**Powered hip assist exoskeleton**

**Who and why**
- For walkers, hikers and runners who tire on long routes and hills. It is worn round the hips, runs on a battery and helps both thighs.
- A consumer brand sells it online. Buyers fit it alone, and it travels by parcel, sometimes back.

**Help and movement**
- 22 N m peak at each hip; at least 7 N m in every stride's push, long climbs included
- Thigh free from 115° forward to 30° back at up to 700°/s, and 45° out to the side
- Legs swing freely without power; one key, found by touch, cuts the power

**Fit**
- 900 to 1,150 mm round the top of the hips; 140 mm of adjustment in thigh girth
- At most 2.55 kg with battery
- On a wearer of 1 m girth, at most 500 mm wide (armchairs, doorways) and 350 mm deep
- Set up with no more than a hex key; pads come off by hand for washing

**Power**
- 24 V class; two hours of assisted walking
- Battery removable by hand, under 100 Wh for air travel, charged by USB-C within 90 minutes

**Environment**
- IP54, in air up to 35 °C
- No surface against the body above 43 °C

**Parcels and returns**
- Survives a 1 m drop in its carton
- The customer swaps a faulty drive, battery or control unit without tools and posts back only that

**Making it**
- 8,000 sets a year
- The maker assembles and tests in house. Its regular suppliers cover textiles, electronics, tube and wire work, plastics and rubber, sheet metal, machining, extrusions, castings, gears, forgings, springs, sintered parts, welding and finishing.

The designer's answer:

**What 22 N m does to a person**

The thigh cuff can sit about 310 mm below the hip axis, so 22 N m pushes the thigh with 22 / 0.31 = 71 N. That is gentle. The harder question is where the torque's reaction goes. In walking one hip pushes forward while the other pushes back, so the two torques must meet behind the wearer's back. Everything from drive to drive has to carry 22 N m, yet fit girths from 900 to 1,150 mm.

**A belt that curls but resists twist**

A webbing belt fits anyone, but it folds under this torque. A rigid hoop made for 1,150 mm stands (1,150 − 900) / 2π = 40 mm off the smallest wearer all round. I choose six rigid links a side on vertical pins, 55 mm apart. They curl round the body and resist twist.

The link beside the lumbar dock stands 20° from the crosswise direction, so it takes 22 × cos 20° = 20.7 N m as twist. That rules out a die casting. The links are forged in 7075-T6 and milled at the knuckles, where a 29.5 mm tongue has 0.25 mm of play a side. I estimate 390 MPa at the worst root at peak torque, still to be tested.

The ring measures 1,064 mm on its hinge line and about 980 mm inside the pads. Waist webbing lets it out by 170 mm a side.

For the smallest wearers one link a side comes out. A round pin would turn with its screw, and need a second hex key to hold it. So each pin has an oblong head, 4.3 × 3.3 mm, in a milled pocket of the fork, and one screw at its other end. The same link serves both sides, so the heads lie on top on the right and underneath on the left.

**Closing the dock against twist**

The dock frame joins the two halves of the belt. Its plate alone, 91 mm high and 1.7 mm thick, would twist 22,000 × 172 / (27,000 × 149) = 0.94 rad, or 54°. A rim and a 1.2 mm cover turn its middle into a closed box. With 386 mm² enclosed, the torsion constant rises from 149 to about 9,200 mm⁴ and the twist falls to 0.9°. The frame is die-cast in A380 and the blanked 5052 cover is stir-welded to its rim.

**A drive that the leg can turn**

The drums' inner faces stand 336 mm apart, which leaves 82 mm a side within 500 mm. A motor 69 mm across with a 9 mm stack gives 2.7 N m at peak. Driving the hip directly would need a stack of 9 × 22 / 2.7 = 73 mm, too long once bearings, electronics and covers are added. A 50:1 reducer needs only 9 / 50 of the stack of a 9:1 drive, but the leg would feel (50 / 9)² × 9 / 50 = 5.6 times its rotor inertia.

So I use one planetary stage, with a sun of 12 teeth, planets of 42 and a fixed ring of 96: 1 + 96 / 12 = 9. At an assumed 90% efficiency, the motor's 1 N m rated and 2.7 N m peak become 8.1 and 21.9 N m. At 900°/s, or 150 rpm, the motor turns at 1,350 rpm against its rated 1,400 at 24 V. There is no brake, so the leg swings freely without power.

Each planet pin carries 22 / 0.0162 / 3 = 453 N. The pins are held at both ends, in carrier and spider. Sun and planets are hobbed and case-hardened; the ring gear is sintered.

The cuff's push acts 120 mm inward of the output bearing and tilts it with 71 × 0.12 = 8.5 N m. One four-point bearing, 50 × 65 × 7 and rated at 6.1 kN, takes this in 7 mm of width. A lug on the die-cast housing stops the output 2° beyond the controller's limits of 130° and 40°. The stops sit differently on each side, so the housings are handed.

**Clipping a drive to any link**

Screws would hold the drives, but the customer must swap one without tools. Every link therefore has the same broached window, 36 × 27.5 mm. A milled block on the drive's hanger fills it with 0.03 mm a side, and two sprung stainless sliders hook behind the link. Two 5 mm dowels, 43 mm apart, pass the torque from hanger to block at 22 / 0.043 = 512 N each. The control box clips into the same window.

**From the hip to the front of the thigh**

The output ring is forged in 7075-T6, with a fork that reaches down and inward to a free side hinge. The cuff sits 248 mm below and 109 mm inward of that hinge, so the 71 N gives 17.6 and 7.7 N m across the pin, together 19.2 N m. Over bushes 19.6 mm apart that is 980 N each, or 980 / (5 × 5) = 39 MPa, which suits a PTFE-lined wrapped bush, good for about 140 MPa in slow turning.

The rod must curve and twist from the hip's side to the thigh's front. A solid aluminium bar in the same 26 × 9 mm envelope, 370 mm long, would weigh 230 g. A hollow PA6-GF30 moulding with a laser-welded back comes to about 110 g with its hinge eye. The eye is stainless steel; its 14.2 × 4.6 mm neck sees 17,000 / 155 = 110 MPa in bending, and about 100 MPa of shear from twist. Its tang is moulded into the rod, and nylon fills two holes through it.

A curved plate slides 20 mm along the rod's end. A strap with a lace dial takes up 118° on a 78 mm radius, or 160 mm. A plain hook-and-loop strap would be lighter but is harder to trim while walking.

**Energy that may board an aircraft**

Six 18650 cells in series hold 6 × 3.6 V × 3.5 Ah = 75.6 Wh at 21.6 V. A second string would double that and break the 100 Wh limit. The pack slides down two rails into a sprung latch, and its cells lie crosswise in three staggered rows. Its lid is the chassis, so cells and board are wired in the open before the case is welded on.

Motor, cells, bearings, dial and buckle are bought.

**Leads and the stop key**

Motor and electronics stay on the belt side of the hip, so no cable crosses a leg joint. Each drive's 3.8 mm lead runs in a 4.6 mm channel of the foam pads and plugs into the dock's front. The power key has its own wire to the main switch's latch and works without the controller.

**Building and mending it**

Gears go into the drum from the body side, then the motor, the driver board and the cover. The fork is pinned to the rod and then screwed to the output. The links are pinned to the dock, and the tested drives clip on. Pads, straps and battery come last. In service the pads peel off, and drives, battery and control box come away by hand.

**Verdict on each target**

- **Peak torque, 22 N m:** 21.9 by calculation, which leaves no margin for the assumed efficiency. The longer motor stack below must give one; to be tested.
- **7 N m in each stride:** missed on long climbs. Motor and gears give 8.1 N m in a push, but in 35 °C air even steady walking is to be tested. The sealed drum sheds about 0.022 m² × 18 K × 15 W/m²K = 6 W at 43 °C in 25 °C air. I estimate that this holds about 4.5 N m rms, and about 3 N m in 35 °C air. It needs a longer motor stack and a finned drum, sized for climbs in 35 °C air; both add width and mass.
- **43 °C surface:** torque folds back to hold it; to be tested.
- **Movement:** forward, back and speed are met, at 130°, 40° and, with a full battery, 900°/s. At 18 V, or 3 V a cell, the motor still allows 1,400 × 18 / 24 / 9 × 6 = 700°/s. The side hinge gives 85° outward, but it stands outside the wearer's own hip joint, so the cuff shifts on the thigh. With that joint straight above the cuff, the shift at 45° is 121 + √(271² − 33²) − 310 = 80 mm, too much for a tight strap: missed. The rod also turns further than the thigh, so the cuff needs a pivot and a free slide up the rod, whose bend must move higher to clear it, to be worked out.
- **Free legs and one power key:** met by the layout, with the key alone on the control box's side, grooved and 1.1 mm proud; drag to be tested.
- **Mass, 2.55 kg:** missed. My unit estimates add up to about 2.9 kg. The drives account for 1.3 kg of it. Longer motors add more; would the buyer accept a heavier set?
- **Width and depth:** met, at about 440 mm of 500 and 315 mm of 350 on a 1 m girth. Longer motors and finned drums may add up to (500 − 440) / 2 = 30 mm a side.
- **Hip girth:** met from about 980 mm up. For 900 mm one link a side comes out, and the pads' fit on that shorter ring is to be tested.
- **Thigh girth:** met, 160 mm where 140 is asked.
- **Hex key only, washable pads, swaps by hand:** the key and the pads are met. One hex key, not in the model yet, comes in the box, with a 1.3 mm end for the belt's pins and a 2 mm end for the cuffs' height. Swaps by hand are missed in two points: the main board stays screwed into the dock, and a drive goes back with its rod and cuff. The main board's tray needs hand-turned fasteners, for which the dock's 7.3 mm screw wells are too narrow, to be worked out; whether rod and cuff may travel along is a question to the buyer.
- **Battery:** 24 V class and 75.6 Wh, met. Two hours is to be tested: at an estimated mean of 28 W it lasts 2.7 hours. Charging, estimated at 65 minutes, is to be tested, and the charger circuit still needs checking against its data sheets. The pack must pass the UN 38.3 tests before it is posted. A defective one may not fly, so its way back must be arranged with a carrier.
- **IP54 and carton drop:** to be tested.
- **8,000 a year:** the chosen processes suit it, with 12 × 8,000 = 96,000 links a year from one forging, and 8,000 of each handed casting and moulding.

The thinnest margin is at the dock's hinge lugs. I estimate 155 MPa at peak torque, where A380 yields at about 160. A break in mid-stride could throw the wearer. The lugs need twice the section modulus, for 155 / 2 = 78 MPa, the links' 390 MPa root a thicker section, and both a fatigue test; that adds mass. The cuff's 20 mm of height adjustment is also short for very long or short thighs; a longer track in the thigh plate is to be worked out.

**Weak lugs, warm drums, tied cuffs**

The model that follows has none of these changes yet. Lugs and links hold up even a powered trial; motors, drums, rods, cuffs, tray and the buyer's two answers hold up the release.

design.py (build123d, millimetres) builds the pieces and their assembly, and ends with product, the parts list, where each made piece names the folder of its shop programs. Its other words: bodies: what moves as one, the first standing still; joins: how the copies of a body hold; joints: a tree, each at 0 in the pose drawn; stops: copies that meet at the end of a range; couples: gears, screws, belts and cables; springs: their two ends; cables: drawn only; order: each copy with the way it comes from, and how far; show: about six seconds of the product at work; stands: false if it is held, hung or bolted down; slings: cloth or cord fast to two bodies; limbs: a latch, tab or flap that bends as part of its piece; yearly: how many are made in a year; spec: the ratings, loads, sizes and flows of such a product; drives: what moves each axis; tools: tool points with their payload; tolerances: datums, sizes and fits that matter, by piece. Part 1 of 4:

FILE: design.py
"""Powered hip exoskeleton: a linked waist belt with a battery dock, two quasi-direct hip drives, two rods and two thigh cuffs."""
import math
from functools import cache

from build123d import *


# Skeleton: x to the wearer's right, y forward, z up
HIP_Z = 358.5  # hip axis
DRIVE_X = 168  # body side of each drum
BELT_UP = 73  # middle of the belt above the hip axis
BELT_Z = HIP_Z + BELT_UP
BELT_X = 170.5  # hinge line of the link that carries a module
HINGE_DOWN, HINGE_OUT = 62, 28  # side hinge: under the hip axis, and out from the drum's body side
CUFF_X, CUFF_Y, CUFF_Z = 87, 109.5, 48  # the rod's back, at the middle of the thigh plate
DOCK_Y = -139  # front of the dock
FLEXION, EXTENSION, HIP_SPEED = 130, 40, 900  # the controller's limits in degrees, and degrees a second
OVERRUN = 2  # the end stops stand this far beyond them
HIP_RANGE = [-EXTENSION - OVERRUN, FLEXION + OVERRUN]
RATED, PEAK = 8.1, 22  # N m at the hip in a stride's push, as motor and gears give them; the sealed drum stays under 43 C up to about 4.5 N m rms
CAST_DRAFT, CORE_DRAFT, MOULD_DRAFT, FORGE_DRAFT = 1.5, 3, 1, 3
H6, UNDER, KNURL = -0.004, 0.02, 0.08  # ground pins, undersize reamers for pressed pins, and a knurl's grip
LEAD_IN, RACE_FIT = 0.4, 0.01  # chamfers at seats and pin holes; a planet's bore G6 round needles on an h5 pin
SPIDER_FIT, DOWEL_FIT, PIN_POSITION = 0.02, 0.03, 0.02  # the pins' free ends slide into spider and output ring; the zone that holds a planet pin's seat
JOURNAL_FIT, SMALL_SEAT_FIT, BIG_FIT, BIG_SEAT_FIT = 0.005, 0.02, 0.02, -0.03  # bearing seats: k5, bonded G7, k6, N7

# Belt
PITCH, LINK_H, LINK_T = 55, 51, 7
HEADINGS = (20, 61, 87, 90, 100, 152, 172)  # six links and the anchor, from the dock forward
MODULE_LINK = 3  # index of the link under a hanger
KNUCKLE, KNUCKLE_PLAY, KNUCKLE_ROOM = 29.5, 0.25, 3.8
KNUCKLE_STOCK, RELIEF_D = 1.2, 3  # the knuckles' faces are milled, and the cutter runs out into a round relief at each root
EDGE_STOCK, NOSE_R = 1, 4  # the long edges are milled for the modules' lips, and the back of each knuckle's nose is rounded over, so that it clears the next link
BEVEL_X, BEVEL_ANGLE, BEVEL_L, BEVEL_R = 7.2, 35, 4.4, 0.8  # the shoulders beside the tongue are bevelled at the back, and clear the gussets of the dock's lugs
WINDOW_W, WINDOW_H, WINDOW_CORNER, WINDOW_R = 36, 27.5, 4, 2.5
DISH_Y, DISH_L, DISH_W, DISH_DEEP = 19.6, 38, 7, 2.4  # in the back of each rail
WINDOW_STOCK, WINDOW_PLAY = 1.2, 0.03  # the window is broached, and a module's block milled to fit it
LEDGE, LEDGE_L, LEDGE_W, LEDGE_R = 1, WINDOW_W + 4, 12, 2  # latches catch this far behind a link's middle plane, on ledges that are milled to size from its outer face
PIN_D, PIN_PLAY, PIN_SUNK, PIN_TAP, PIN_DRILL = 3, 0.04, 1.3, 5.6, 7
PIN_KEY = (4.4, 3.4, 1)  # the pocket of a pin's head: length, width, corners; it keeps the pin from turning with its screw
SINK = {2: 4.5, 2.5: 5.6, 3: 6.7}  # ISO 10642 heads
ANCHOR_BAR, BAR_D = 31, 4
WEB_W, WEB_T, WAIST_T = 38, 1.5, 1.2  # 38 mm webbing
BUCKLE_Y, BUCKLE_BAR, BUCKLE_BAR_Z = 114, 29.5, 3.3
LOCK_BAR, LOCK_BAR_Z, LOCK_BAR_D = 38.35, 0.45, 3.3  # the low bar of the buckle's ladder lock
SEWN_LAP, ROLL_ENDS, ROLL_TURNS = (11, 33), (14.5, 34.5), 6  # along the waist webbing; its tail, 210 long, is rolled flat in half turns
PAD_T, CHANNEL_Y, CHANNEL = 9, 19, 4.6  # the channels take the leads
SIDE_PAD_HEADING, BOLSTER, PAD_SEAM_BACK = 131, 14, 7

# Dock and battery: X across, Y up from the belt's middle, Z rearward from the dock's front
BOX_HALF, BOX_TOP, BOX_SEAM, BOX_BOTTOM, BOX_R, BOX_DEEP = 83, 39, -20.5, -52, 6, 44.5
WALL, FRAME_FRONT, FRAME_BACK, FRAME_BEND, FRAME_KICK = 1.8, 0.5, 2.2, -32, 6
FRAME_PARTING = (FRAME_FRONT + FRAME_BACK) / 2
SPINE, SPINE_HALF, SPINE_LOW, SPINE_TOP = 8.5, 86.3, -22.4, 25.3  # a closed box under the pad carries the hips' opposite torques from cheek to cheek
SPINE_COVER_T, SPINE_RIM, SPINE_EAVES, SPINE_R, CHEEK_ROOT = 1.2, 3.4, 1.3, 6, 5.5  # its cover laps on a rim, and is stir-welded there
LUG_ROOT_R, HAUNCH_X, HAUNCH_H = 3, 66, 4  # each lug stands on a rounded gusset, and each end of the spine's rim on a haunch
EDGE_STRIP_L, EDGE_STRIP_H, EDGE_STRIP_T = 56, 4, 0.5  # where the leads pass the cover's lower edge
LID_Z, CASE_Z, SCOOP_Z = 2.4, 7.8, 5.8
LID_GATE_X, TRAY_GATE_X, GATE_POCKET_W, GATE_POCKET_DEEP, GATE_POCKET_Z = 22, 12, 7, 0.6, 5.2  # where battery and tray meet, each has a pocket for the other's gate
RAIL_LOW, RAIL_TOP, RAIL_Z, RAIL_T, RAIL_LEAD, RAIL_PLAY = -12.6, 24, 4.4, 1.8, 4, 0.2
TRAY_RIM, GASKET_T = 2.9, 1
TRAY_SCREWS, TRAY_BOSS_Z, TRAY_VENT_X, TRAY_VENT_Y = [(-73, -42.5), (73, -42.5)], 22, 30, -44.2
SCREW_SEAL_R, SCREW_SEAL_D, SCREW_SEAL_ROOM = 2.25, 1, 0.8  # O-ring 3.5 x 1
LATCH_SCREWS, LATCH_T, LATCH_ROOT, CATCH_Y, CATCH = [(-6, -4), (6, -4)], 2.2, -1, 27.5, 1.8
LATCH_HALF, LATCH_FOOT, LATCH_SEAT, LATCH_BOSS_Z, LATCH_SWING = 10.5, -8, FRAME_BACK - LATCH_T, -4.2, 5.5  # its leaf lies in a recess of the frame's back
BARB_HALF, BARB_WAY_END, PACK_VENT_Y = 6.6, 22, 9.2  # the barb runs free in a channel of the lid until the rails have taken the battery
FRAME_SLOT = (35, 58, 32.5)  # the groove in its front: X from, to, and Y
SOCKET_Y, DRIVE_SOCKET_X, KEYPAD_SOCKET_X = -27.2, 40, -14
LIGHT_Y, LIGHT_L, LIGHT_H, LIGHT_Z = -28.5, 60, 3.4, 32.5
MAIN_Y, MAIN_Z, MAIN_L, MAIN_W, MAIN_T = -33.5, 28, 130, 21, 1.6
MAIN_HOLES = [(-61, 0), (-34, -6.5), (34, -6.5), (61, 0)]
MAIN_INLETS = [(-55, -1.5), (-55, -7)]  # pads of the battery plug's wires
MAIN_OUTLET, MAIN_OUTLET_H, MAIN_KEYPAD, MAIN_KEYPAD_H = (22, -4.5), 9.9, (0, 6), 4.3  # sockets on its back for the pigtails, and their heights
BLADE_X, BLADE_W, BLADE_Z, SPIGOT_Z = -62, 14, 20, 9.5  # battery connector; its socket stands on the lid's spigot
PACK_SWING, NOTCH_FLARE = 12, 27  # the wired lid is swung shut about the case's left rim, so that the USB-C receptacle enters its window
CELL_D, CELL_L, CELL_BUTTON, CELL_X, STRIP_T, STRIP_W, TAB_EAR, TAB_HOLE = 18.4, 65, 1.2, -52, 0.2, 10, 14, 11.8  # 18650 cells
CELL_ROWS = [(-7.9, 15), (9.2, 25.3), (26.3, 15)]
HOLDER_X, HOLDER_W = (-34, 48), 9
GUARD_X, GUARD_T, GUARD_GRIP = -73, 1.2, 1  # battery board, and how far the lid's posts reach over its ends
GUARD_OUTLINE = [(-17.6, 10, 1), (35.2, 10, 1), (35.2, 22, 1), (30, 31.5, 1), (-17.6, 39, 1)]
GUARD_OUTLETS, GUARD_TAPS = [(-3.5, 13), (-9.5, 13)], [(-3, 34), *[(12.4 + 1.6 * i, 12) for i in range(5)], (8.5, 13)]  # wire pads
GUARD_SENSORS, CELL_SENSORS_X = [(2.5, 33), (31, 19.8)], (-15, 28)  # pads of the two thermistors, and where these lie on the middle row
USB_AT, USB_WINDOW, GAUGE_AT = (25, 24), (10.4, 4.7), (9, 27)
GAUGE_LAMPS = [(1 - 3.2 * i, 29.5 + 0.5 * i) for i in range(5)]

# Control box: X toward the hip, Y up, Z out from the middle of its link
PAD_HALF, PAD_TOP, PAD_BOTTOM, PAD_BACK, PAD_SEAM, PAD_FRONT, PAD_FACE = 27, 40, -28.5, 3.7, 7.3, 20.5, 2.6
KEY_X, KEY_Z, KEY_L, KEY_W, POWER_Y, POWER_L, POWER_W = (-2.5, 7.5, 17.5), 9.8, 7.9, 4.6, 32.7, 11, 5.2
KEY_WEB, KEY_WEB_T, KEY_FRAME, KEY_MAT, KEY_PLUNGER = 1.6, 0.6, 1.2, 1, 1.35  # each key, of 45 Shore A, hangs on a thin web in a frame, and stands 0.1 off its switch
SLANT_AT, SLANT = (1.5, 14), -46  # the slanted line on its face
KEYPAD_SCREWS, KEYPAD_BOSS, KEYPAD_Z, KEYPAD_T = [(-9, -6), (9, 6)], 4.8, 7.6, 1.2
KEYPAD_OUTLINE = [(-22.8, -12, 1), (22.8, -12, 1), (22.8, 35.5, 1), (-22.8, 35.5, 1)]
KEY_SWITCHES, POWER_SWITCH = [(x, 33.7) for x in KEY_X], (20.7, POWER_Y)  # the power switch is on the board's back
POWER_PLUNGER = (0, KEYPAD_Z - 0.9 - PAD_SEAM)
CLIP_FLOOR, CLIP_WALL, CLIP_PLAY, CLIP_FACE = 1.6, 1.5, 0.15, -LEDGE - 0.1  # its clip fills a link's window
CLIP_ARM, CLIP_BARB, CLIP_CATCH, CLIP_RAMP = (-7.5, 5.5), 6.5, 0.65, 22  # each sprung arm: Y from, to; its barb's length, grip and ramp
KEYPAD_LEAD, GRIP_D, MOTOR_PADS = (0, -1), 5, [(6, -10), (4, -10)]

# Drive: Z out along the hip axis from the drum's body side, Y up
DRUM_R, DRUM_Z0, DRUM_Z1, ROOM_R = 40.75, 7.5, 40.5, 39
HANGER_HALF, HANGER_TOP, HANGER_BLEND, LIP_PLAY = 19, 101.5, 15, 0.35
FLARE = [(7.5, 25.5), (13, 24.2), (18.5, 19.8), (24, 13.1), (29.5, 7.4), (35, 3.4), (40.5, 0.3)]  # Z, rise above the drum
FLARE_SHAPE = [(0, 1), (11, 0.92), (20, 0.68), (30, 0.33), (42, 0.1), (55, 0.02)]  # degrees from the top, share of the rise
COVER_SCREW_R, PLATE_SCREW_R, PLATE_SCREW_AT, PLATE_R, PLATE_Z = 37.8, 37, 20, 39.4, 9.5
PORT_AT, PORT_Z, LEAD_D = 30, 3.3, 3.8
VENT_X, VENT_L, VENT_W, VENTS_Z = 6.7, 5, 1, [11.5 + 2.4 * i for i in range(5)]
SEAL_R, SEAL_D, SEAL_SQUEEZE = 32.25, 1.5, 0.3  # O-ring 63 x 1.5
DRIVER_R, DRIVER_Z, DRIVER_T, DRIVER_SCREW_R, DRIVER_SCREWS_AT = 29.8, 3.9, 1, 26, (30, 150, 270)
DRIVER_FLAT, DRIVER_SOCKET, SENSOR_SOCKETS = 23.5, (0, 14.5), [(13.5, 18), (13, 10)]  # plugs on the cover's side
SOCKET_RECESS, SOCKET_RECESS_DEEP = (20, 11), 0.4  # in the cover's floor, over the lead's socket
BRIDGE_R, PHASE_R, PHASES_AT = 21, 27, (183, 240, 303)
HALL_AT, HALL_R, HALL_Z, HALL_IN = 66, 36.5, 37.4, 28  # the Hall switch stands on a mast of the stator carrier, whose groove keeps the leads off the rotor
MAST_W, MAST_T, MAST_GROOVE, MAST_WALL, MAST_TOE, MAST_TUNNEL = 4.4, 2.7, 2.4, 1, 31, 0.9
STOP_AT, STOP_LUG, STOP_IN, STOP_OUT, STOP_TOP, STOP_PLAY = 164, 10, 30.7, 37.6, 44.5, 0.3  # a lug of the housing, 10 degrees long, runs in a groove of the output ring
PLATE_DOWEL_AT, STATOR_KEY_AT, STATOR_KEY_W = 162, 0, 2.4  # they clock the stator carrier and the stator
FLOOR_POCKETS = [(6, 14), (26, 38), (60, 84), (96, 104), (186, 194), (232, 264), (276, 284), (296, 308), (333, 354)]  # degrees
STATOR_BORE, STATOR_R, STACK_Z, STACK, OVERHANG, SLOTS, POLES = 44, 31.6, 11.5, 9, 1.5, 36, 42
ROTOR_R, ROTOR_IRON, WEB_Z0, WEB_Z1, COLLAR_D, COLLAR_Z = 34.5, 33.2, 22.5, 24.4, 11, 26.3
JOURNAL_D, SMALL_OD, SMALL_B, SMALL_Z, HUB_Z0, MAGNET_Z = 10, 19, 5, 12, 8.4, 7.4  # bearings 6800
MODULE, SUN, PLANET, RING, SHIFT, BACKLASH = 0.6, 12, 42, 96, 0.3, 0.04
RATIO, ORBIT = 1 + RING // SUN, MODULE * (SUN + PLANET) / 2
PLANETS_AT = (0, 120, 240)
SHANK_D, SHANK_Z, KNURL_Z, GEAR_Z, GEAR_B, CAGE_D, AXLE_D = 5, 13, 22.8, 26.95, 7, 7, 4
SPIDER_Z0, SPIDER_Z1, CARRIER_Z, POST_R, POSTS_AT = 24.7, 26.7, 34.2, 22, (60, 180, 300)
PLANET_PIN_L, AXLE_GRIP = 15, 5.7  # the pins bottom in the carrier, and reach through the spider
BIG_ID, BIG_OD, BIG_Z, BIG_B, FLANGE_Z, LIP_Z, LIP_R = 50, 65, 35, 7, 34, 43.3, 30.6  # bearing 50 x 65 x 7
RING_OD, RING_RIM, EAR_R, EAR_T, EARS_AT, RING_DOWELS_AT = 64.9, 62.6, 35, 3, (45, 135, 225, 315), (146, 326)
RING_TOP = BIG_Z - 0.15  # the ring gear seats on its ears alone, and only keeps the pressed bearing from walking out
BOLT_R, BOLTS_AT, DOWELS_AT, SPIGOT_D = 18, range(30, 390, 60), (60, 300), 24
OUT_R, OUT_Z0, OUT_Z1, SKIRT_R, CAP_R, CAP_TOP = 39, 41, 45.8, 35, 37, 47.5
FORK_HALF, FORK_SLOT, FORK_R, FORK_EDGE, SLOT_Y = 12, 14.6, 5.8, 0.8, -53
FORK_RIB, FORK_POCKET_Y, FORK_POCKET_Z, FORK_POCKET_R = 2.6, (-50, -42.5), 42, 2
EYE_R, EYE_W, HINGE_PIN_D, HINGE_PIN_L, BUSH_D, BUSH_L, BUSH_PLAY = 5.5, 14.2, 5, 24, 7, 5, 0.02  # the pin is fast in the eye, and turns in the fork's cheeks
BUTTON_X, BUTTON_H, BUTTON_Z0, BUTTON_Z1, LATCH_TRAVEL, SPRING_Z = 20.5, 16, 9.5, 15.3, 1.6, 12.4
LATCH_COVER_Z, BLOCK_END, LATCH_COVER_SCREWS = 6, -0.9, [(0, BELT_UP - 8.8), (0, BELT_UP + 8.8)]
HOOK_BACK, SLIDER_TAIL, SLIDER_T = 15.3, 6.5, 1.9
HANGER_DOWELS, HANGER_DOWEL_D, HANGER_DOWEL_Z = [(0, BELT_UP - 21.5), (0, BELT_UP + 21.5)], 5, 9.1  # they carry the drive's torque

# Rod: the middle line of its back (x, y, z), and how far that face has turned toward the front
ROD_W, ROD_T, ROD_SPLIT, ROD_TOP, ROD_END, ROD_TURN = 26, 9, 2, 287.5, 9.5, 45
ROD_PATH = [(190, 0, 239, 0), (189.7, 4.6, 219, 1), (188.5, 15, 199, 2), (185.5, 35, 171, 4), (175, 65, 146, 19),
            (144, 93, 130, 52), (114, 105, 119, 76), (92, 109, 105, 87), (CUFF_X, CUFF_Y, 82, 90)]
ROD_HEAD = [(ROD_TOP, 7.6, 10, 11), (285.5, 8.3, 11, 13), (281, 8.1, 11, 13), (274.5, 6.7, 11, 13), (261, ROD_T, 0.4, 13)]  # z, height, half widths of top and foot
HEAD_END = 243.5  # down to here the head is closed, and moulded round the eye's tang; below it the back is a strip of its own
TANG = [(ROD_TOP, 1.8, 6.4, EYE_W / 2), (281, 1.75, 6.2, 8), (274.5, 1.65, 5.05, 9.3), (262, 1.65, 5.05, 9.3), (245.5, 2.1, 4.6, 8)]  # z, from and to over the back, half width
TANG_KEYS, TANG_KEY_D = (265, 253), 6  # the nylon flows through these holes
SLIDE, SLIDE_SCREWS, TRACK_FLOOR = 20, (30, 55), 1.7
NUT_STRIP_T, NUT_STRIP_W, NUT_STRIP_L = 3, 9.4, 36

# Cuff: X outward, Y up, Z forward from the rod's back
PLATE_ARC, PLATE_OUT, PLATE_T, PLATE_HALF, PLATE_H = -106, 102, 2.2, 65.5, 85
THIGH_PAD_T, THIGH_PAD_HALF, THIGH_PAD_H, THIGH_PAD_END = 7, 72, 96, -43.5
STRAP_AT, STRAP_R, STRAP_ENDS, STRAP_CORNER, STITCH_IN = (-3.3, -70.5), 80, (-3, -190), 3, 3
CLOTH_T, SLEEVE_T, SLEEVE_W, SLEEVE_END = 1, 2, 40, -21  # between skin and lining, the padding leaves a sleeve for the inner webbing
GUIDE_AT, TAKE_UP, LET_OUT, SPOOL_D = -55, 18, 100, 12  # the lace's guide, and how far it runs each way, in degrees round the thigh
STRAP_H, STRAP_BACK_H = 72, 82  # at its ends, and behind the thigh
DIAL_AT, TAPE_ENDS, TAPE_W, TAPE_H, TAPE_T = -29, (-110, -131), 8.5, 80, 0.5
HOOK_X, LOOP_L, LOOP_H, LOOP_WIRE, LOOP_TILT = 52, 26, 47.5, 3.5, -21
SLOT_X = -56.2

SIDES = (-1, 1)
CUT, KEEP = Mode.SUBTRACT, Mode.INTERSECT


def tan(degrees):
    return math.tan(math.radians(degrees))


def polar(r, degrees, centre=(0, 0)):
    return centre[0] + r * math.cos(math.radians(degrees)), centre[1] + r * math.sin(math.radians(degrees))


def shape(points, z=0, on=Plane.XY):
    """A flat face through the corners (x, y) or (x, y, radius), at the height z over a plane."""
    if sum(a[0] * b[1] - a[1] * b[0] for a, b in zip(points, [*points[1:], points[0]])) < 0:
        points = points[::-1]
    spots, runs = [Vector(p[0], p[1], z) for p in points], []
    for i, (p, here) in enumerate(zip(points, spots)):
        back, ahead = (spots[i - 1] - here).normalized(), (spots[(i + 1) % len(spots)] - here).normalized()
        r, half = p[2] if len(p) > 2 else 0, math.radians(back.get_angle(ahead)) / 2
        leg = r / math.tan(half)
        runs.append((here + back * leg, here + (back + ahead).normalized() * (r / math.sin(half) - r), here + ahead * leg) if r else (here,))
    edges = []
    for run, following in zip(runs, runs[1:] + runs[:1]):
        if len(run) == 3:
            edges.append(Edge.make_three_point_arc(*run))
        if (run[-1] - following[0]).length > 1e-6:
            edges.append(Edge.make_line(run[-1], following[0]))
    return on * Face(Wire(edges))


def field(x0, x1, y0, y1, r=0, z=0, on=Plane.XY):
    return shape([(x0, y0, r), (x1, y0, r), (x1, y1, r), (x0, y1, r)], z, on)


def rect(w, h, r=0, at=(0, 0), z=0, on=Plane.XY):
    return field(at[0] - w / 2, at[0] + w / 2, at[1] - h / 2, at[1] + h / 2, r, z, on)


def disc(d, at=(0, 0), z=0, on=Plane.XY):
    return Face(Wire.make_circle(d / 2, Plane(on.from_local_coords((*at, z)), on.x_dir, on.z_dir)))


def profile(*points):
    """Half a section (radius, z), to be revolved about Z."""
    return shape(points, on=Plane.XZ)


def sector(inner, outer, start, end, z=0):
    """A part of a ring, between two angles."""
    arcs = [Edge.make_three_point_arc(*[(*polar(r, a), z) for a in (start, (start + end) / 2, end)]) for r in (outer, inner)]
    return Face(Wire([arcs[0], Edge.make_line(arcs[0] @ 1, arcs[1] @ 1), arcs[1], Edge.make_line(arcs[1] @ 0, arcs[0] @ 0)]))


def both_sides(points):
    """An outline that is symmetric about x = 0, from its right half."""
    return [*points, *[(-p[0], *p[1:]) for p in reversed(points) if p[0]]]


def octagon(w, h, corner, r, at=(0, 0), z=0):
    """A rectangle with its corners cut off, and rounded."""
    half = [(w / 2 - corner, -h / 2), (w / 2, corner - h / 2), (w / 2, h / 2 - corner), (w / 2 - corner, h / 2)]
    return shape([(at[0] + x, at[1] + y, r) for x, y in both_sides(half)], z)


def runs_between(stations):
    """The straight runs (start, end, heading) of a strip led round the stations (x, y, radius); a positive radius turns left."""
    runs = []
    for (x0, y0, r0), (x1, y1, r1) in zip(stations, stations[1:]):
        heading = math.degrees(math.atan2(y1 - y0, x1 - x0) - math.asin((r1 - r0) / math.hypot(x1 - x0, y1 - y0)))
        runs.append((polar(r0, heading - 90, (x0, y0)), polar(r1, heading - 90, (x1, y1)), heading))
    return runs


def turns_of(stations):
    """How far the strip turns at each inner station, in degrees."""
    runs = runs_between(stations)
    return [math.copysign(((b[2] - a[2]) * math.copysign(1, s[2])) % 360, s[2]) for a, b, s in zip(runs, runs[1:], stations[1:])]


def band(stations, left, right, on=Plane.XZ):
    """The edge-on face of a strip, between two distances to the left of its line."""
    runs, edges, ends = runs_between(stations), [], []
    for away in (left, right):
        lines = [(polar(away, h + 90, a), polar(away, h + 90, b)) for a, b, h in runs]
        edges += [Edge.make_line(a, b) for a, b in lines]
        for i, turn in enumerate(turns_of(stations)):
            x, y, r = stations[i + 1]
            edges.append(Edge.make_three_point_arc(lines[i][1], polar(r - away, runs[i][2] + turn / 2 - 90, (x, y)), lines[i + 1][0]))
        ends.append((lines[0][0], lines[-1][1]))
    edges += [Edge.make_line(a, b) for a, b in zip(*ends)]
    return on * Face(Wire.combine(edges)[0])


def round_corners(points, radius):
    """Stations for a strip that follows a row of points."""
    stations = [(*points[0], 0)]
    for a, b, c in zip(points, points[1:], points[2:]):
        h0, h1 = (math.degrees(math.atan2(q[1] - p[1], q[0] - p[0])) for p, q in ((a, b), (b, c)))
        turn = (h1 - h0 + 180) % 360 - 180
        r = math.copysign(radius, turn)
        stations.append((*polar(r / math.cos(math.radians(turn / 2)), h0 + turn / 2 + 90, b), r))
    return [*stations, (*points[-1], 0)]


def lapped(stations, back):
    """The strip turns round its last station, and its end lies on its own run again, where it is sewn."""
    _, end, heading = runs_between(stations)[-1]
    return [*stations, (*polar(math.copysign(WEB_T + 0.05, stations[-1][2]), heading + 90, polar(-back, heading, end)), 0)]


def strip(stations, thickness, width):
    with BuildPart() as cloth:
        extrude(band(stations, thickness / 2, -thickness / 2), width / 2, both=True)
    return cloth.part


def sunk_hole(d, thread, depth):
    """A countersunk hole from z = 0 downward."""
    with BuildPart() as hole:
        revolve(profile((0, 0.5), (SINK[thread] / 2 + 0.5, 0.5), (d / 2, (d - SINK[thread]) / 2), (d / 2, -depth), (0, -depth)))
    return hole.part


def drilled(d, depth, tap=None, tapped=0):
    """A blind hole from z = 0 downward with the drill's point, tapped at its mouth."""
    mouth = [(tap / 2, 0), (tap / 2, -tapped), (d / 2, -tapped)] if tap else [(d / 2, 0)]
    with BuildPart() as hole:
        revolve(profile((0, 0), *mouth, (d / 2, -depth), (0, -depth - 0.3 * d)))
    return hole.part


def pin_seat(d, depth):
    """A blind reamed hole from z = 0 downward with a lead-in; the pin stops on the drill's cone."""
    with BuildPart() as hole:
        revolve(profile((0, 0), (d / 2 + LEAD_IN, 0), (d / 2, -LEAD_IN), (d / 2, -depth), (0, -depth - 0.3 * d)))
    return hole.part


def lead_in(d):
    """The chamfer at the mouth of a bore that goes from z = 0 downward."""
    with BuildPart() as mouth:
        revolve(profile((0, 0), (d / 2 + LEAD_IN, 0), (d / 2 - 0.2, -LEAD_IN - 0.2), (0, -LEAD_IN - 0.2)))
    return mouth.part


def from_below(spots, z):
    return [Plane((x, y, z), z_dir=(0, 0, -1)) for x, y in spots]


def mirrored(part, about=Plane.YZ):
    with BuildPart() as other:
        add(part)
        mirror(about=about, mode=Mode.REPLACE)
    return other.part


def belt_hinges():
    """The seven hinge pins of the right side in plan, from the dock forward."""
    pins = [(BELT_X, -PITCH / 2)]
    for heading in reversed(HEADINGS[:MODULE_LINK]):
        pins.insert(0, polar(-PITCH, heading, pins[0]))
    for heading in HEADINGS[MODULE_LINK:-1]:
        pins.append(polar(PITCH, heading, pins[-1]))
    return pins


PINS = belt_hinges()
LUG_X, LUG_Z, LUMBAR_Y = PINS[0][0], DOCK_Y - PINS[0][1], DOCK_Y + SPINE
ANCHOR_END = polar(ANCHOR_BAR, HEADINGS[-1], PINS[-1])


# Belt links, pins, anchors: X along the link from its rear pin, Z outward

def window(less=0, at=(0, 0), z=0):
    """A link's window, the mounting face of every module; less is taken off all round."""
    return octagon(WINDOW_W - 2 * less, WINDOW_H - 2 * less, WINDOW_CORNER - less * (2 - math.sqrt(2)), WINDOW_R - less, at, z)


def link_edge_section():
    top, slope, land, foot = LINK_H / 2 + EDGE_STOCK, tan(FORGE_DRAFT), 2.3 - EDGE_STOCK, LINK_H / 2 - 4.3
    return shape(both_sides([(foot, -6.5), (top - land * slope, -land), (top, 0), (top - land * slope, land), (foot, 6.5)]), on=Plane.YZ)


TONGUE, FORK = KNUCKLE / 2, KNUCKLE / 2 + KNUCKLE_PLAY
KNUCKLE_ROOTS = [(KNUCKLE_ROOM, TONGUE), (PITCH - KNUCKLE_ROOM, FORK)]
RELIEFS = [polar(RELIEF_D / 2 - 0.05, a, at) for at, a in zip(KNUCKLE_ROOTS, (135, -45))]


def link_outline(stock=0, r=0):
    """The tongue at the rear pin, and the fork at the front one."""
    (x0, y0), (x1, y1) = KNUCKLE_ROOTS
    upper = [(-5, y0 + stock), (x0 - stock, y0 + stock, r), (x0 - stock, 28), (PITCH + 5, 28), (PITCH + 5, y1 - stock), (x1 + stock, y1 - stock, r)]
    return shape(upper + [(x, -y, *more) for x, y, *more in reversed(upper)])


@cache
def link_forging():  # next to the dock it takes nearly all of a hip's torque as twist, which a die casting doesn't bear
    middle = (PITCH / 2, 0)
    with BuildPart() as link:
        extrude(link_outline(KNUCKLE_STOCK, 2), 4, both=True, taper=FORGE_DRAFT)
        extrude(rect(PITCH + LINK_T, LINK_T, LINK_T / 2, middle, on=Plane.XZ), 30, both=True, mode=KEEP)  # round knuckles
        extrude(link_edge_section(), 70, both=True, mode=KEEP)  # bevelled edges
        loft([window(0, middle, 1.2), octagon(WINDOW_W + 7, WINDOW_H + 4.5, WINDOW_CORNER + 1.5, WINDOW_R + 1, middle, LINK_T / 2)], ruled=True, mode=CUT)
        extrude(window(WINDOW_STOCK, middle), 4, both=True, taper=-5, mode=CUT)
        for way in SIDES:  # the rails carry the drive's torque, so they are only dished
            extrude(rect(DISH_L, DISH_W, 3, (PITCH / 2, way * DISH_Y), -LINK_T / 2), DISH_DEEP, taper=15, mode=CUT)
        ramp = Plane((BEVEL_X, 0, -LINK_T / 2), x_dir=(0, 1, 0), z_dir=(-1, 0, tan(BEVEL_ANGLE)))
        for way in SIDES:  # the shoulders' bevels
            bevel = [(way * (TONGUE - 0.3), 4), (way * TONGUE, 0, BEVEL_R), (way * LINK_H, 0), (way * LINK_H, 4)]
            extrude(shape(bevel, on=ramp), BEVEL_L, mode=CUT)
    return link.part


@cache
def pin_seats():
    """At the ends of a fork's hole: a pocket for the pin's head at +Y, and a countersink for its screw at -Y."""
    with BuildPart() as seats:
        extrude(rect(*PIN_KEY, z=-LINK_H / 2 - 1, on=Plane.XZ), PIN_SUNK + 1)
        add(Pos(0, -LINK_H / 2, 0) * Rot(90, 0, 0) * sunk_hole(PIN_D, 2, 2))
    return seats.part


@cache
def make_belt_link():
    r = LINK_T / 2
    with BuildPart() as link:
        add(link_forging())
        extrude(link_outline(), 4, both=True, mode=KEEP)
        extrude(shape([(-r, LINK_T), (-r, -r, NOSE_R), (PITCH + r, -r, NOSE_R), (PITCH + r, LINK_T)], on=Plane.XZ), LINK_H / 2, both=True, mode=KEEP)  # edges and noses
        extrude(-rect(LEDGE_L, LEDGE_W, LEDGE_R, (PITCH / 2, 0), -LEDGE), r, mode=CUT)  # ledges for latches
        extrude([disc(RELIEF_D, (x, way * y)) for x, y in RELIEFS for way in SIDES], 4, both=True, mode=CUT)
        extrude(window(0, (PITCH / 2, 0)), 4, both=True, mode=CUT)
        extrude([disc(PIN_D, (x, 0), on=Plane.XZ) for x in (0, PITCH)], LINK_H, both=True, mode=CUT)
        add(Pos(PITCH, 0, 0) * pin_seats(), mode=CUT)
    return link.part


@cache
def make_hinge_pin():
    r, half, (long, wide, corner) = (PIN_D - PIN_PLAY) / 2, LINK_H / 2 - PIN_SUNK, PIN_KEY
    with BuildPart() as pin:
        revolve(profile((0, -half), (r - 0.2, -half), (r, 0.2 - half), (r, half), (0, half)))
        extrude(rect(long - 0.1, wide - 0.1, corner - 0.05, z=half), PIN_SUNK - 0.1)  # keyed head
        with Locations(Pos(0, 0, -half) * Rot(180, 0, 0)):
            add(drilled(1.6, PIN_DRILL, 2, PIN_TAP), mode=CUT)
    return pin.part


@cache
def anchor_casting():
    tip, r, slot = ANCHOR_BAR + BAR_D / 2, LINK_T / 2, WEB_W + 1.4
    upper = [(-5, KNUCKLE / 2), (KNUCKLE_ROOM, KNUCKLE / 2), (KNUCKLE_ROOM, LINK_H / 2, 1), (tip + 0.3, LINK_H / 2, 10)]
    outline = shape(upper + [(p[0], -p[1], *p[2:]) for p in reversed(upper)])
    side = shape([(-r, -r, r), (8, -r, 20), (ANCHOR_BAR - 3, -BAR_D / 2, 20), (tip, -BAR_D / 2, BAR_D / 2), (tip, BAR_D / 2, BAR_D / 2),
                  (ANCHOR_BAR - 3, BAR_D / 2, 20), (8, r, 20), (-r, r, r)], on=Plane.XZ)
    with BuildPart() as anchor:
        extrude(side, 30, both=True)
        extrude(field(6, 11.5, -slot / 2, slot / 2, 1), 4, both=True, taper=-CORE_DRAFT, mode=CUT)
        extrude(field(20, ANCHOR_BAR, -slot / 2, slot / 2), 4, both=True, taper=-CORE_DRAFT, mode=CUT)
        extrude([field(13.5, 18, *sorted((way, way * 20)), 1, -r) for way in SIDES], r + 0.6, taper=CORE_DRAFT, mode=CUT)  # cored from behind
        extrude(disc(BAR_D - 0.1, (ANCHOR_BAR, 0), on=Plane.XZ), slot / 2 + 0.5, both=True)  # the webbing's bar
        extrude(outline, 4, both=True, taper=CAST_DRAFT, mode=KEEP)
        for y in (-5.5, 0, 5.5):  # grip ribs
            loft([field(0, 8, y - 1.5, y + 1.5, 0.8), field(1, 6, y - 1, y + 1, 0.8, 5.2)], ruled=True)
    return anchor.part


def make_webbing_anchor():
    with BuildPart() as anchor:
        add(anchor_casting())
        extrude(disc(PIN_D, on=Plane.XZ), LINK_H, both=True, mode=CUT)
    return anchor.part


WAIST_R, LAP = (BAR_D + WAIST_T) / 2 + 0.05, WAIST_T + 0.05


def waist_line():
    """In plan, from the anchor's bar: X toward the middle, Z forward.

    One end is sewn round that bar. The other goes under the buckle's low bar, round its high bar and back under the low one, where the
    taut run pinches it: pulling the tail tightens the belt, and lifting the buckle lets it out, by 170 a side.
    """
    low, high = ((ANCHOR_END[0] - x, BUCKLE_Y + z - ANCHOR_END[1]) for x, z in ((LOCK_BAR, LOCK_BAR_Z), (BUCKLE_BAR, BUCKLE_BAR_Z)))
    pinch, core = (LOCK_BAR_D + LAP) / 2, 1.6 * WAIST_T
    taut = [(0, 0, -WAIST_R), (*low, pinch + LAP)]
    start, _, heading = runs_between(taut)[0]

    def on_run(along, over, r=0):
        return (*polar(over, heading + 90, polar(along, heading, start)), r)

    outer = core + (ROLL_TURNS - 1) * LAP / 2
    roll = [on_run(ROLL_ENDS[k % 2], LAP + outer + k % 2 * LAP / 2, k * LAP / 2 - outer) for k in range(ROLL_TURNS)]
    return [on_run(SEWN_LAP[1], -LAP), on_run(SEWN_LAP[0], -LAP - 3, 3), *taut, (*high, WAIST_R), (*low, -pinch), *roll,
            on_run(ROLL_ENDS[0], (ROLL_TURNS / 2 + 1) * LAP)]


def make_waist_webbing():  # hook-and-loop tape keeps the roll shut
    return strip(waist_line(), WAIST_T, WEB_W)


def buckle_end(way):
    """One end of the buckle: two cheeks, and the high and the low bar of a ladder lock."""
    r = LOCK_BAR_D / 2
    with BuildPart() as end:
        extrude(shape([(way * 20.1, -26), (way * (LOCK_BAR + r), -26, 9), (way * (LOCK_BAR + r), 26, 9), (way * 20.1, 26)], -4), 11)
        fillet(end.edges().filter_by(lambda e: abs(e.center().X) > 21).group_by(Axis.Z)[-1], 1.5)
        extrude(rect(14, 41, 1.5, (way * (LOCK_BAR - r - 7), 0), -6), 14, mode=CUT)
        extrude(rect(12, 41, 0, (way * LOCK_BAR, 0), -6), 6 + LOCK_BAR_Z, mode=CUT)
        for x, z, d in ((BUCKLE_BAR, BUCKLE_BAR_Z, BAR_D), (LOCK_BAR, LOCK_BAR_Z, LOCK_BAR_D - 0.04)):
            extrude(disc(d, (way * x, z), on=Plane.XZ), 20.6, both=True)
    return end.part


def make_buckle_body():
    with BuildPart() as body:
        extrude(field(-19.9, 20.1, -26, 26, z=-4), 11)
        for way in SIDES:
            extrude(shape([(-14, way * 28), (-8, way * 16.5, 6), (8, way * 16.5, 6), (14, way * 28)], -6), 14, mode=CUT)  # finger scoops
        extrude(shape([(-17.5, -14, 0.8), (-9.5, -10, 2), (-9.5, 10, 2), (-17.5, 14, 0.8), (-19.3, 0, 40)], 3), 5, mode=CUT)
        extrude(shape([(10, -9, 2), (19, -14, 1.5), (19, 14, 1.5), (10, 9, 2)], -6), 14, mode=CUT)
        extrude(field(-21, 17, -22, 22, z=-2.2), 6.9, mode=CUT)  # room for the prongs
        add(buckle_end(1))
    return body.part


def make_buckle_tongue():
    with BuildPart() as tongue:
        add(buckle_end(-1))
        for way in SIDES:
            prong = [(-21, 17.5), (-4, 17.5), (2, 13.5), (14, 13.5, 1), (14, 17, 1), (4, 24.5, 8), (-10.6, 24.5, 1), (-10.6, 21.8), (-21, 21.8)]
            extrude(shape([(p[0], way * p[1], *p[2:]) for p in prong], -2), 6.5)
        extrude(field(-21, 15, -4, 4, 1.5, -2), 5)
    return tongue.part


# Waist pads: foam, moulded under its mesh cover

def inside_links(first, last):
    """Where the backs of the links meet, in plan."""
    corners = []
    for i in range(first, last + 1):
        turn = HEADINGS[i] - HEADINGS[i - 1]
        corners.append(polar(LINK_T / 2 / math.cos(math.radians(turn / 2)), HEADINGS[i - 1] + turn / 2 + 90, PINS[i]))
    return corners


def lumbar_line():
    knee, end = inside_links(1, 2)
    right = [(knee[0] - (knee[1] - LUMBAR_Y) / tan(HEADINGS[1]), LUMBAR_Y), polar(-PAD_SEAM_BACK, HEADINGS[1], end)]
    return round_corners([(-x, LUMBAR_Y - y) for x, y in reversed(right)] + [(x, LUMBAR_Y - y) for x, y in right], 30)


def side_pad_line():
    corners = inside_links(2, 6)
    points = [polar(-PAD_SEAM_BACK, HEADINGS[1], corners[0]), *corners, (44, BUCKLE_Y - 7)]
    turned = [polar(math.hypot(x, y), math.degrees(math.atan2(y, x)) - SIDE_PAD_HEADING) for x, y in points]
    return round_corners([(x, -y) for x, y in turned], 24)


def channels(line):
    with BuildPart() as ways:
        for y in (-CHANNEL_Y, CHANNEL_Y):
            extrude(band(line, 1, -CHANNEL, Plane.XZ.offset(y)), CHANNEL / 2, both=True)
    return ways.part

@cache
def make_lumbar_pad():
    outline = both_sides([(21, -59.5, 70), (47, -51, 50), (78, -31, 50), (135, -26.3, 200), (170, -25.3), (170, 25.3)])  # deepest in the middle
    with BuildPart() as pad:
        extrude(band(lumbar_line(), 0, -PAD_T), 70, both=True)
        extrude(shape(outline), 80, both=True, mode=KEEP)
        with BuildPart():  # the bolster in the small of the back
            extrude(shape(both_sides([(92, -PAD_T + 1), (70, -BOLSTER, 40)]), on=Plane.XZ), 70, both=True)
            extrude(-shape(outline, -PAD_T + 0.5), BOLSTER, taper=2, mode=KEEP)
        extrude(shape([(-36, 0.1), (-62, -4.5), (-62, 5), (-36, 5)], on=Plane.YZ), 90, both=True, mode=CUT)  # its tongue curls away from the dock
        for way in SIDES:  # cushions
            for cushion in ([(3, -55, 3.5), (53, -35.5, 3.5), (32, -19, 3.5), (3, -19, 3.5)], [(3, -15, 3.5), (34, -15, 3.5), (62, -36, 3.5), (62, 21, 4), (3, 21, 3.5)]):
                extrude(-shape([(way * x, y, r) for x, y, r in cushion], -BOLSTER), 3.5, taper=35)
        hem = round_corners(sorted(both_sides([*[p[:2] for p in outline[:2]], (64, -40)])), 55)
        extrude(band(hem, 2.2, 3.2, Plane.XY.offset(-BOLSTER)), 0.7, both=True, mode=CUT)  # the seam round its tongue
        add(channels(lumbar_line()), mode=CUT)
        extrude(shape(both_sides([(62, -33, 3), (62, -1, 3), (29, -1, 3), (29, CHANNEL_Y + 2, 3)]), -CHANNEL), 6, taper=-CORE_DRAFT, mode=CUT)  # for the leads' slack
    return pad.part


@cache
def make_side_pad():
    line = side_pad_line()
    runs = runs_between(line)
    with BuildPart() as pad:
        extrude(band(line, 0, -PAD_T), 30, both=True)
        extrude(field(runs[0][0][0] - 25, runs[-1][1][0] - 6.5, -25.3, 25.3, 10), 260, both=True, mode=KEEP)
        add(channels(line), mode=CUT)
        for (a, b, heading), start, end, reach in ((runs[1], 0.4, 1, 30), (runs[4], 0.1, 0.85, CHANNEL_Y)):  # ways in for the leads
            part = [(a[0] + (b[0] - a[0]) * k, a[1] + (b[1] - a[1]) * k) for k in (start, end)]
            (x0, z0), (x1, z1) = [polar(CHANNEL - 0.1, heading - 90, p) for p in part]
            extrude(shape([(x0, z0), (x1, z1), (x1 + 1, z1 + 15), (x0 - 1, z0 + 15)], on=Plane.XZ), reach, both=True, mode=CUT)
    return pad.part


# Dock

def frame_section(front, back):
    """The frame's plate from the side, between two depths: its lower part leans back."""
    drop = BOX_BOTTOM - 10
    kick = FRAME_KICK * (drop - FRAME_BEND) / (BOX_BOTTOM - FRAME_BEND)
    return shape([(50, front), (FRAME_BEND, front), (drop, front + kick), (drop, back + kick), (FRAME_BEND, back), (50, back)], on=Plane.YZ)


def spine_outline(less=0, z=0):
    return field(less - SPINE_HALF, SPINE_HALF - less, SPINE_LOW + less, SPINE_TOP - less, SPINE_R - less, z)


def latch_recess(wall=0):
    """A flat seat for the latch's foot, and a floor that falls away where its leaf bends."""
    seat, top = LATCH_SEAT - wall, SPINE_TOP + 1 - (SPINE_EAVES + 2) * (wall > 0)
    side = [(LATCH_FOOT - 0.5 - wall, seat), (LATCH_ROOT, seat), (top, seat - (top - LATCH_ROOT) * tan(LATCH_SWING)), (top, FRAME_BACK), (LATCH_FOOT - 0.5 - wall, FRAME_BACK)]
    with BuildPart() as recess:
        extrude(shape(side, on=Plane.YZ), LATCH_HALF + 3, both=True)
        outline = field(-LATCH_HALF - 0.5 - wall, LATCH_HALF + 0.5 + wall, LATCH_FOOT - 0.5 - wall, BOX_TOP, 2 + wall, FRAME_BACK)
        extrude(-outline, SPINE, taper=CORE_DRAFT, mode=KEEP)
    return recess.part


def dock_cheek(way):
    """The side cheek with its two hinge lugs, and the battery's rail, solid as cast."""
    inner, top = BOX_HALF + 0.2, LINK_H / 2
    wall = [(inner - 1, FRAME_FRONT), (inner + 3.15, FRAME_FRONT), (inner + 3.3, CHEEK_ROOT), (inner + 2.3, LUG_Z - 1.5), (inner + 1.75, 27), (inner + 0.5, 27),
            (inner, FRAME_BACK), (inner - 1, FRAME_BACK)]
    web = [(inner + 1, FRAME_FRONT), (inner + 3.15, FRAME_FRONT), (LUG_X - 1.4, LUG_Z - 3.7, LUG_ROOT_R), (LUG_X + 0.7, LUG_Z - 3.4), (LUG_X, LUG_Z + 3.3),
           (inner + 1, LUG_Z + 6)]
    side = [(top + 0.2, FRAME_FRONT), (top, LUG_Z), (top - 0.15, 16), (0.45 - top, 26.5), (-top, LUG_Z), (-top - 0.2, FRAME_FRONT)]
    rail, crest = BOX_HALF - 1.7, RAIL_Z + RAIL_T
    with BuildPart() as cheek:
        extrude(shape([(way * x, z) for x, z in wall], on=Plane.XZ), 30, both=True)
        extrude(shape(side, on=Plane.YZ), 100, both=True, mode=KEEP)
        for end in SIDES:
            root = [(inner - 1, top - 1), (inner + 3, top - 1), (inner + 3, top - 0.2), (BOX_HALF, top + 4), (inner - 1, top + 4)]
            extrude(shape([(way * x, end * y) for x, y in root], FRAME_FRONT), FRAME_BACK - FRAME_FRONT)  # blends into the plate's edge
            with BuildPart():
                extrude(disc(LINK_T, (way * LUG_X, LUG_Z), on=Plane.XZ), 30, both=True)
                extrude(shape([(way * x, *more) for x, *more in web], on=Plane.XZ), 30, both=True)
                extrude(field(-100, 100, *sorted((end * FORK, end * (top - 0.02))), z=LUG_Z), LUG_Z, both=True, taper=CAST_DRAFT, mode=KEEP)
        with BuildPart():  # its upper end is chamfered both ways
            plan = [(rail, RAIL_LOW), (inner + 1, RAIL_LOW), (inner + 1, RAIL_TOP), (rail + 0.8, RAIL_TOP), (rail, RAIL_TOP - RAIL_LEAD)]
            extrude(shape([(way * x, y) for x, y in plan], FRAME_BACK), crest - FRAME_BACK, taper=CAST_DRAFT)
            extrude(shape([(RAIL_TOP - RAIL_LEAD, crest), (RAIL_TOP + 1, crest - 1), (RAIL_TOP + 1, crest)], on=Plane.YZ), 100, both=True, mode=CUT)
    return cheek.part


def dock_openings():
    """For three sockets, and a notch for the latch and the fingertip that lifts it."""
    sockets = [rect(12.2, 7.2, 1, (way * DRIVE_SOCKET_X, SOCKET_Y)) for way in SIDES] + [rect(9.2, 7.2, 1, (KEYPAD_SOCKET_X, SOCKET_Y))]
    return [*sockets, field(-LATCH_HALF - 0.5, LATCH_HALF + 0.5, SPINE_TOP, BOX_TOP + 5)]


@cache
def frame_casting():
    (x0, x1, y), land = FRAME_SLOT, SPINE_COVER_T - SPINE
    with BuildPart() as frame:
        extrude(frame_section(FRAME_FRONT, FRAME_BACK), 90, both=True)
        extrude(field(-BOX_HALF, BOX_HALF, BOX_BOTTOM, BOX_TOP, BOX_R), 12, mode=KEEP)
        for at in TRAY_SCREWS:
            extrude(disc(10.2, at, 2), TRAY_BOSS_Z - 2, taper=CAST_DRAFT)
        extrude(frame_section(-9, FRAME_FRONT), 90, both=True, mode=CUT)
        for at in TRAY_SCREWS:
            extrude(disc(7.3, at), TRAY_BOSS_Z - 2, taper=2, mode=CUT)
            extrude(disc(3.3, at), TRAY_BOSS_Z, mode=CUT)
        with BuildPart():  # the spine's rim
            extrude(spine_outline(SPINE_EAVES, land), FRAME_FRONT - land, taper=-CAST_DRAFT)
            for way in SIDES:
                extrude(-field(*sorted((way * HAUNCH_X, way * SPINE_HALF)), SPINE_LOW, SPINE_TOP, SPINE_R, FRAME_FRONT), HAUNCH_H, taper=18)
            extrude(spine_outline(SPINE_EAVES + SPINE_RIM, land), FRAME_FRONT - land, taper=CORE_DRAFT, mode=CUT)
        for way in SIDES:
            add(dock_cheek(way))
        add(latch_recess(FRAME_BACK - FRAME_FRONT))
        extrude([disc(4.6, at, LATCH_BOSS_Z) for at in LATCH_SCREWS], LATCH_SEAT - LATCH_BOSS_Z, taper=-CORE_DRAFT)
        add(latch_recess(), mode=CUT)
        extrude([Pos(0, 0, FRAME_PARTING) * way for way in dock_openings()], FRAME_PARTING, both=True, taper=-CORE_DRAFT, mode=CUT)
        extrude(field(x0, x1, y - 0.7, y + 0.7, 0.6, FRAME_FRONT), 0.3, taper=20, mode=CUT)
    return frame.part


def make_dock_frame():
    with BuildPart() as frame:
        add(frame_casting())
        for way in SIDES:
            extrude(disc(PIN_D, (way * LUG_X, LUG_Z), on=Plane.XZ), LINK_H / 2 + 1, both=True, mode=CUT)
            add(Pos(way * LUG_X, 0, LUG_Z) * Rot(0, 0, 90 - 90 * way) * pin_seats(), mode=CUT)
        extrude(field(-BOX_HALF - 0.25, BOX_HALF + 0.25, RAIL_LOW - 1, RAIL_TOP + 1, z=FRAME_BACK), RAIL_Z - FRAME_BACK, mode=CUT)  # under the rails
        extrude([disc(2, at, LATCH_BOSS_Z) for at in LATCH_SCREWS], LATCH_SEAT - LATCH_BOSS_Z, mode=CUT)  # M2
    return frame.part


def make_spine_cover():
    return board(spine_outline(0, -SPINE), SPINE_COVER_T)


def make_edge_strip():  # its short leg lies under the cover's eaves
    low, front = SPINE_LOW - EDGE_STRIP_T, -SPINE - EDGE_STRIP_T
    rear, long, short = front + SPINE_COVER_T + 2 * EDGE_STRIP_T, low + EDGE_STRIP_H, SPINE_LOW + SPINE_EAVES - 0.2
    with BuildPart() as strip:
        extrude(shape([(low, front, EDGE_STRIP_T), (long, front), (long, -SPINE), (short, -SPINE), (short, rear), (low, rear, EDGE_STRIP_T)], on=Plane.YZ),
                EDGE_STRIP_L / 2, both=True)
        add(make_spine_cover(), mode=CUT)
    return strip.part


def gate_pocket(x, y):
    """It takes the vestige of the facing piece's gate, and is open toward the dock's front."""
    with BuildPart() as pocket:
        extrude(-rect(GATE_POCKET_W, 2 * GATE_POCKET_DEEP, 0, (x, y), GATE_POCKET_Z), GATE_POCKET_Z - FRAME_BACK, taper=-MOULD_DRAFT)
    return pocket.part


def tray_sections(wall):
    """Z, half width, top and bottom of the tray, from its rim to its back."""
    rows = [(0, BOX_BOTTOM, 0), (12, BOX_BOTTOM + 0.4, 0), (27, BOX_BOTTOM + 2.5, 0), (BOX_DEEP - 2, -42, 0), (BOX_DEEP, -40, 1.8)]
    sections = []
    for z, bottom, bevel in rows:
        z -= wall * (z / BOX_DEEP) ** 4
        sections.append((z, BOX_HALF - wall - bevel - z * tan(0.7), BOX_SEAM - 0.1 - wall - z * tan(0.6), bottom + wall * (1 + 0.1 * (z > 20))))
    return sections


def tray_body(wall=0):
    with BuildPart() as body:
        loft([shape(both_sides([(half, low, BOX_R - wall), (half, top, 0.6)]), z) for z, half, top, low in tray_sections(wall)], ruled=True)
    return body.part


def tray_vent_plane(way):
    """The inside of the tray's sloping floor, behind a vent slot."""
    (z0, *_, y0), (z1, *_, y1), y = *tray_sections(WALL)[2:4], TRAY_VENT_Y + 0.6
    return Plane((way * TRAY_VENT_X, y, z0 + (y - y0) * (z1 - z0) / (y1 - y0)), x_dir=(1, 0, 0), z_dir=(0, z1 - z0, y0 - y1))


def tray_openings():
    """The light bar's window and two vent slots."""
    with BuildPart() as ways:
        extrude(rect(LIGHT_L + 0.1, LIGHT_H + 0.1, LIGHT_H / 2 + 0.05, (0, LIGHT_Y), BOX_DEEP - WALL - 0.2), 3)
        for way in SIDES:
            extrude(rect(3, 2.4, 1, (way * TRAY_VENT_X, TRAY_VENT_Y), 33), 10, taper=-MOULD_DRAFT)
    return ways.part


@cache
def make_dock_tray():
    with BuildPart() as tray:
        add(tray_body())
        add(tray_body(WALL), mode=CUT)
        with BuildPart():
            for x, y in TRAY_SCREWS:
                extrude(disc(7.4, (x, y), TRAY_BOSS_Z), 22, taper=-0.7)
                extrude(rect(1.4, 8, 0, (x, y - 5), TRAY_BOSS_Z + 1), 20, taper=-0.7)
            for x, y in MAIN_HOLES:
                extrude(disc(4.8, (x, MAIN_Y + y), MAIN_Z + MAIN_T), 15, taper=-0.7)
            add(tray_body(WALL / 2), mode=KEEP)
        extrude([disc(2.4, at, TRAY_BOSS_Z) for at in TRAY_SCREWS], 13, taper=0.6, mode=CUT)
        extrude([disc(2 * SCREW_SEAL_R + SCREW_SEAL_D, at, TRAY_BOSS_Z) for at in TRAY_SCREWS], SCREW_SEAL_ROOM, mode=CUT)
        extrude([disc(1.8, (x, MAIN_Y + y), MAIN_Z + MAIN_T) for x, y in MAIN_HOLES], 8, taper=0.6, mode=CUT)
        add(tray_openings(), mode=CUT)
        extrude(rect(BLADE_W + 0.7, 6, 0, (BLADE_X, BOX_SEAM - 1)), BLADE_Z, taper=0.7, mode=CUT)
        extrude(frame_section(-9, TRAY_RIM), 90, both=True, mode=CUT)
        add(gate_pocket(LID_GATE_X, BOX_SEAM - 0.1), mode=CUT)
    return tray.part


def make_tray_gasket():
    with BuildPart() as gasket:
        add(tray_body(0.2))
        add(tray_body(WALL), mode=CUT)
        extrude(frame_section(FRAME_BACK, FRAME_BACK + GASKET_T), 90, both=True, mode=KEEP)
    return gasket.part


@cache
def make_light_guide():
    with BuildPart() as guide:
        extrude(rect(LIGHT_L, LIGHT_H, LIGHT_H / 2, z=BOX_DEEP - WALL), WALL + 0.2)
        extrude(-rect(LIGHT_L + 3, LIGHT_H + 2.6, 1, z=BOX_DEEP - WALL), 1.5)  # flange
        extrude(-rect(LIGHT_L - 6, 2.8, 0.8, z=BOX_DEEP - WALL - 1.5), BOX_DEEP - WALL - 1.5 - LIGHT_Z, taper=MOULD_DRAFT)
    return guide.part


def board(outline, thickness, holes=(), d=2.4):
    with BuildPart() as bare:
        extrude(outline, thickness)
        for at in holes:
            extrude(disc(d, at), thickness, mode=CUT)
    return bare.part


def make_main_board():
    with BuildPart() as bare:
        add(board(rect(MAIN_L, MAIN_W, 1), MAIN_T, MAIN_HOLES))
        extrude([disc(2, at) for at in MAIN_INLETS], MAIN_T, mode=CUT)  # for the heavy wires
    return bare.part


@cache
def make_battery_latch():  # its tab stands before the frame's plate
    tab, low = FRAME_FRONT - 0.3, SPINE_TOP - 0.3
    with BuildPart() as latch:
        extrude(shape(both_sides([(LATCH_HALF, LATCH_FOOT, 2), (LATCH_HALF, CATCH_Y)]), LATCH_SEAT), LATCH_T)
        extrude(-shape(both_sides([(28.3, low, 1.5), (18, BOX_TOP - 0.5, 2)]), tab), LATCH_T)
        with Locations(*[(*at, FRAME_BACK) for at in LATCH_SCREWS]):
            add(sunk_hole(2.4, 2, LATCH_T), mode=CUT)
        for x in (-5, 0, 5):  # the barb's three ribs
            loft([field(x - half, x + half, CATCH_Y + max(z - LID_Z, 0) * tan(0.5), CATCH_Y + high, z=z)
                  for z, half, high in ((tab, 1.1, 4.6), (LID_Z - 0.4, 1.05, 4.5), (LID_Z + CATCH, 1, 1))], ruled=True)
        for y in (29, 31.5, 34, 36.5):  # grip lines
            extrude(rect(2 * (18 + (37 - y) * 0.7) - 5, 1, 0.4, (0, y), tab - LATCH_T), 0.3, mode=CUT)
    return latch.part


# Battery

def battery_outline(wall=0, z=0):
    return shape(both_sides([(BOX_HALF - wall, BOX_SEAM + wall, 0.6), (BOX_HALF - wall, BOX_TOP - wall, BOX_R - wall)]), z)


def case_body(wall=0):
    """Three facets at the back: a roof, a long slope and a bevel down each side."""
    def ring(side, top, z_top, z_bottom):
        half, low = BOX_HALF - wall - side, BOX_SEAM + wall + z_bottom * tan(0.6)
        up = Vector(0, top - wall - low, z_top - z_bottom)
        return shape(both_sides([(half, 0, 0.6), (half, up.length, BOX_R - wall)]), on=Plane((0, low, z_bottom), (1, 0, 0), Vector(1, 0, 0).cross(up)))

    with BuildPart() as body:
        loft([ring(0, BOX_TOP, CASE_Z, CASE_Z), ring(0.3, BOX_TOP - 0.3, 25.5 - wall / 2, 30), ring(0.5, BOX_TOP - 7, 33 - wall * 0.8, BOX_DEEP - 2.3 - wall * 0.8),
              ring(2.3 - wall / 3, BOX_TOP - 8.5 + wall * 0.7, 35.3 - wall, BOX_DEEP - 0.3 - wall)], ruled=True)
    return body.part


def case_side_openings():
    """USB-C port, gauge key and five lamps in the left wall."""
    wall = Plane.YZ.offset(-BOX_HALF + WALL + 0.8)
    with BuildPart() as ways:
        extrude(-rect(*USB_WINDOW, 1.2, USB_AT, on=wall), 4)  # USB Type-C receptacle 8.94 x 3.26
        extrude(-rect(11, 7, 1, GAUGE_AT, on=wall), 4)
        extrude([-disc(1.3, at, on=wall) for at in GAUGE_LAMPS], 4)
    return ways.part


def socket_notch(less=0):
    """In the case's floor, from the side of the dock's tray (X, Z); it flares where the socket swings in."""
    left, right, top = BLADE_X - BLADE_W / 2 - 0.1 + less, BLADE_X + BLADE_W / 2 + 0.9 - less, BLADE_Z - less
    return [(left - 0.2, CASE_Z), (left, top), (right, top), (right + (top - CASE_Z) * tan(NOTCH_FLARE), CASE_Z)]


@cache
def make_battery_case():
    with BuildPart() as case:
        add(case_body())
        add(case_body(WALL), mode=CUT)
        add(case_side_openings(), mode=CUT)
        extrude(shape(socket_notch(), -BOX_SEAM, Plane.XZ), 3, both=True, mode=CUT)
    return case.part


PACK_VENT_Z = LID_Z + WALL + 1.3


def lid_recesses():
    """The barb's channel and its pocket, and a scoop that lets a fingertip behind the latch."""
    floor = LID_Z + CATCH + 0.15
    with BuildPart() as ways:
        extrude(shape([(BOX_SEAM - 1, LID_Z), (BOX_SEAM - 1, floor), (BARB_WAY_END - 3, floor), (BARB_WAY_END, LID_Z)], on=Plane.YZ), BARB_HALF, both=True)
        extrude(field(-BARB_HALF, BARB_HALF, CATCH_Y - 0.2, CATCH_Y + 4.8, 0.5, LID_Z), floor - LID_Z)
        extrude(shape([(BOX_TOP - 5.5, LID_Z), (BOX_TOP - 2, SCOOP_Z, 3), (BOX_TOP + 1, SCOOP_Z), (BOX_TOP + 1, LID_Z)], on=Plane.YZ), 10.5, both=True)
    return ways.part


def rail_groove(way):
    """For a rail of the dock, flared at its mouth. It ends under a flange, so that the seam with the case runs all round."""
    lip, flange = RAIL_Z - RAIL_PLAY, RAIL_Z + RAIL_T + RAIL_PLAY
    side = [(BOX_SEAM - 1, lip - 1.1), (BOX_SEAM + RAIL_LEAD, lip), (RAIL_TOP + 0.05, lip), (RAIL_TOP + 0.05, flange), (BOX_SEAM - 1, flange)]
    with BuildPart() as groove:
        extrude(shape(side, way * (BOX_HALF - WALL - 0.1), Plane.YZ), 30, dir=(way, 0, 0))
    return groove.part
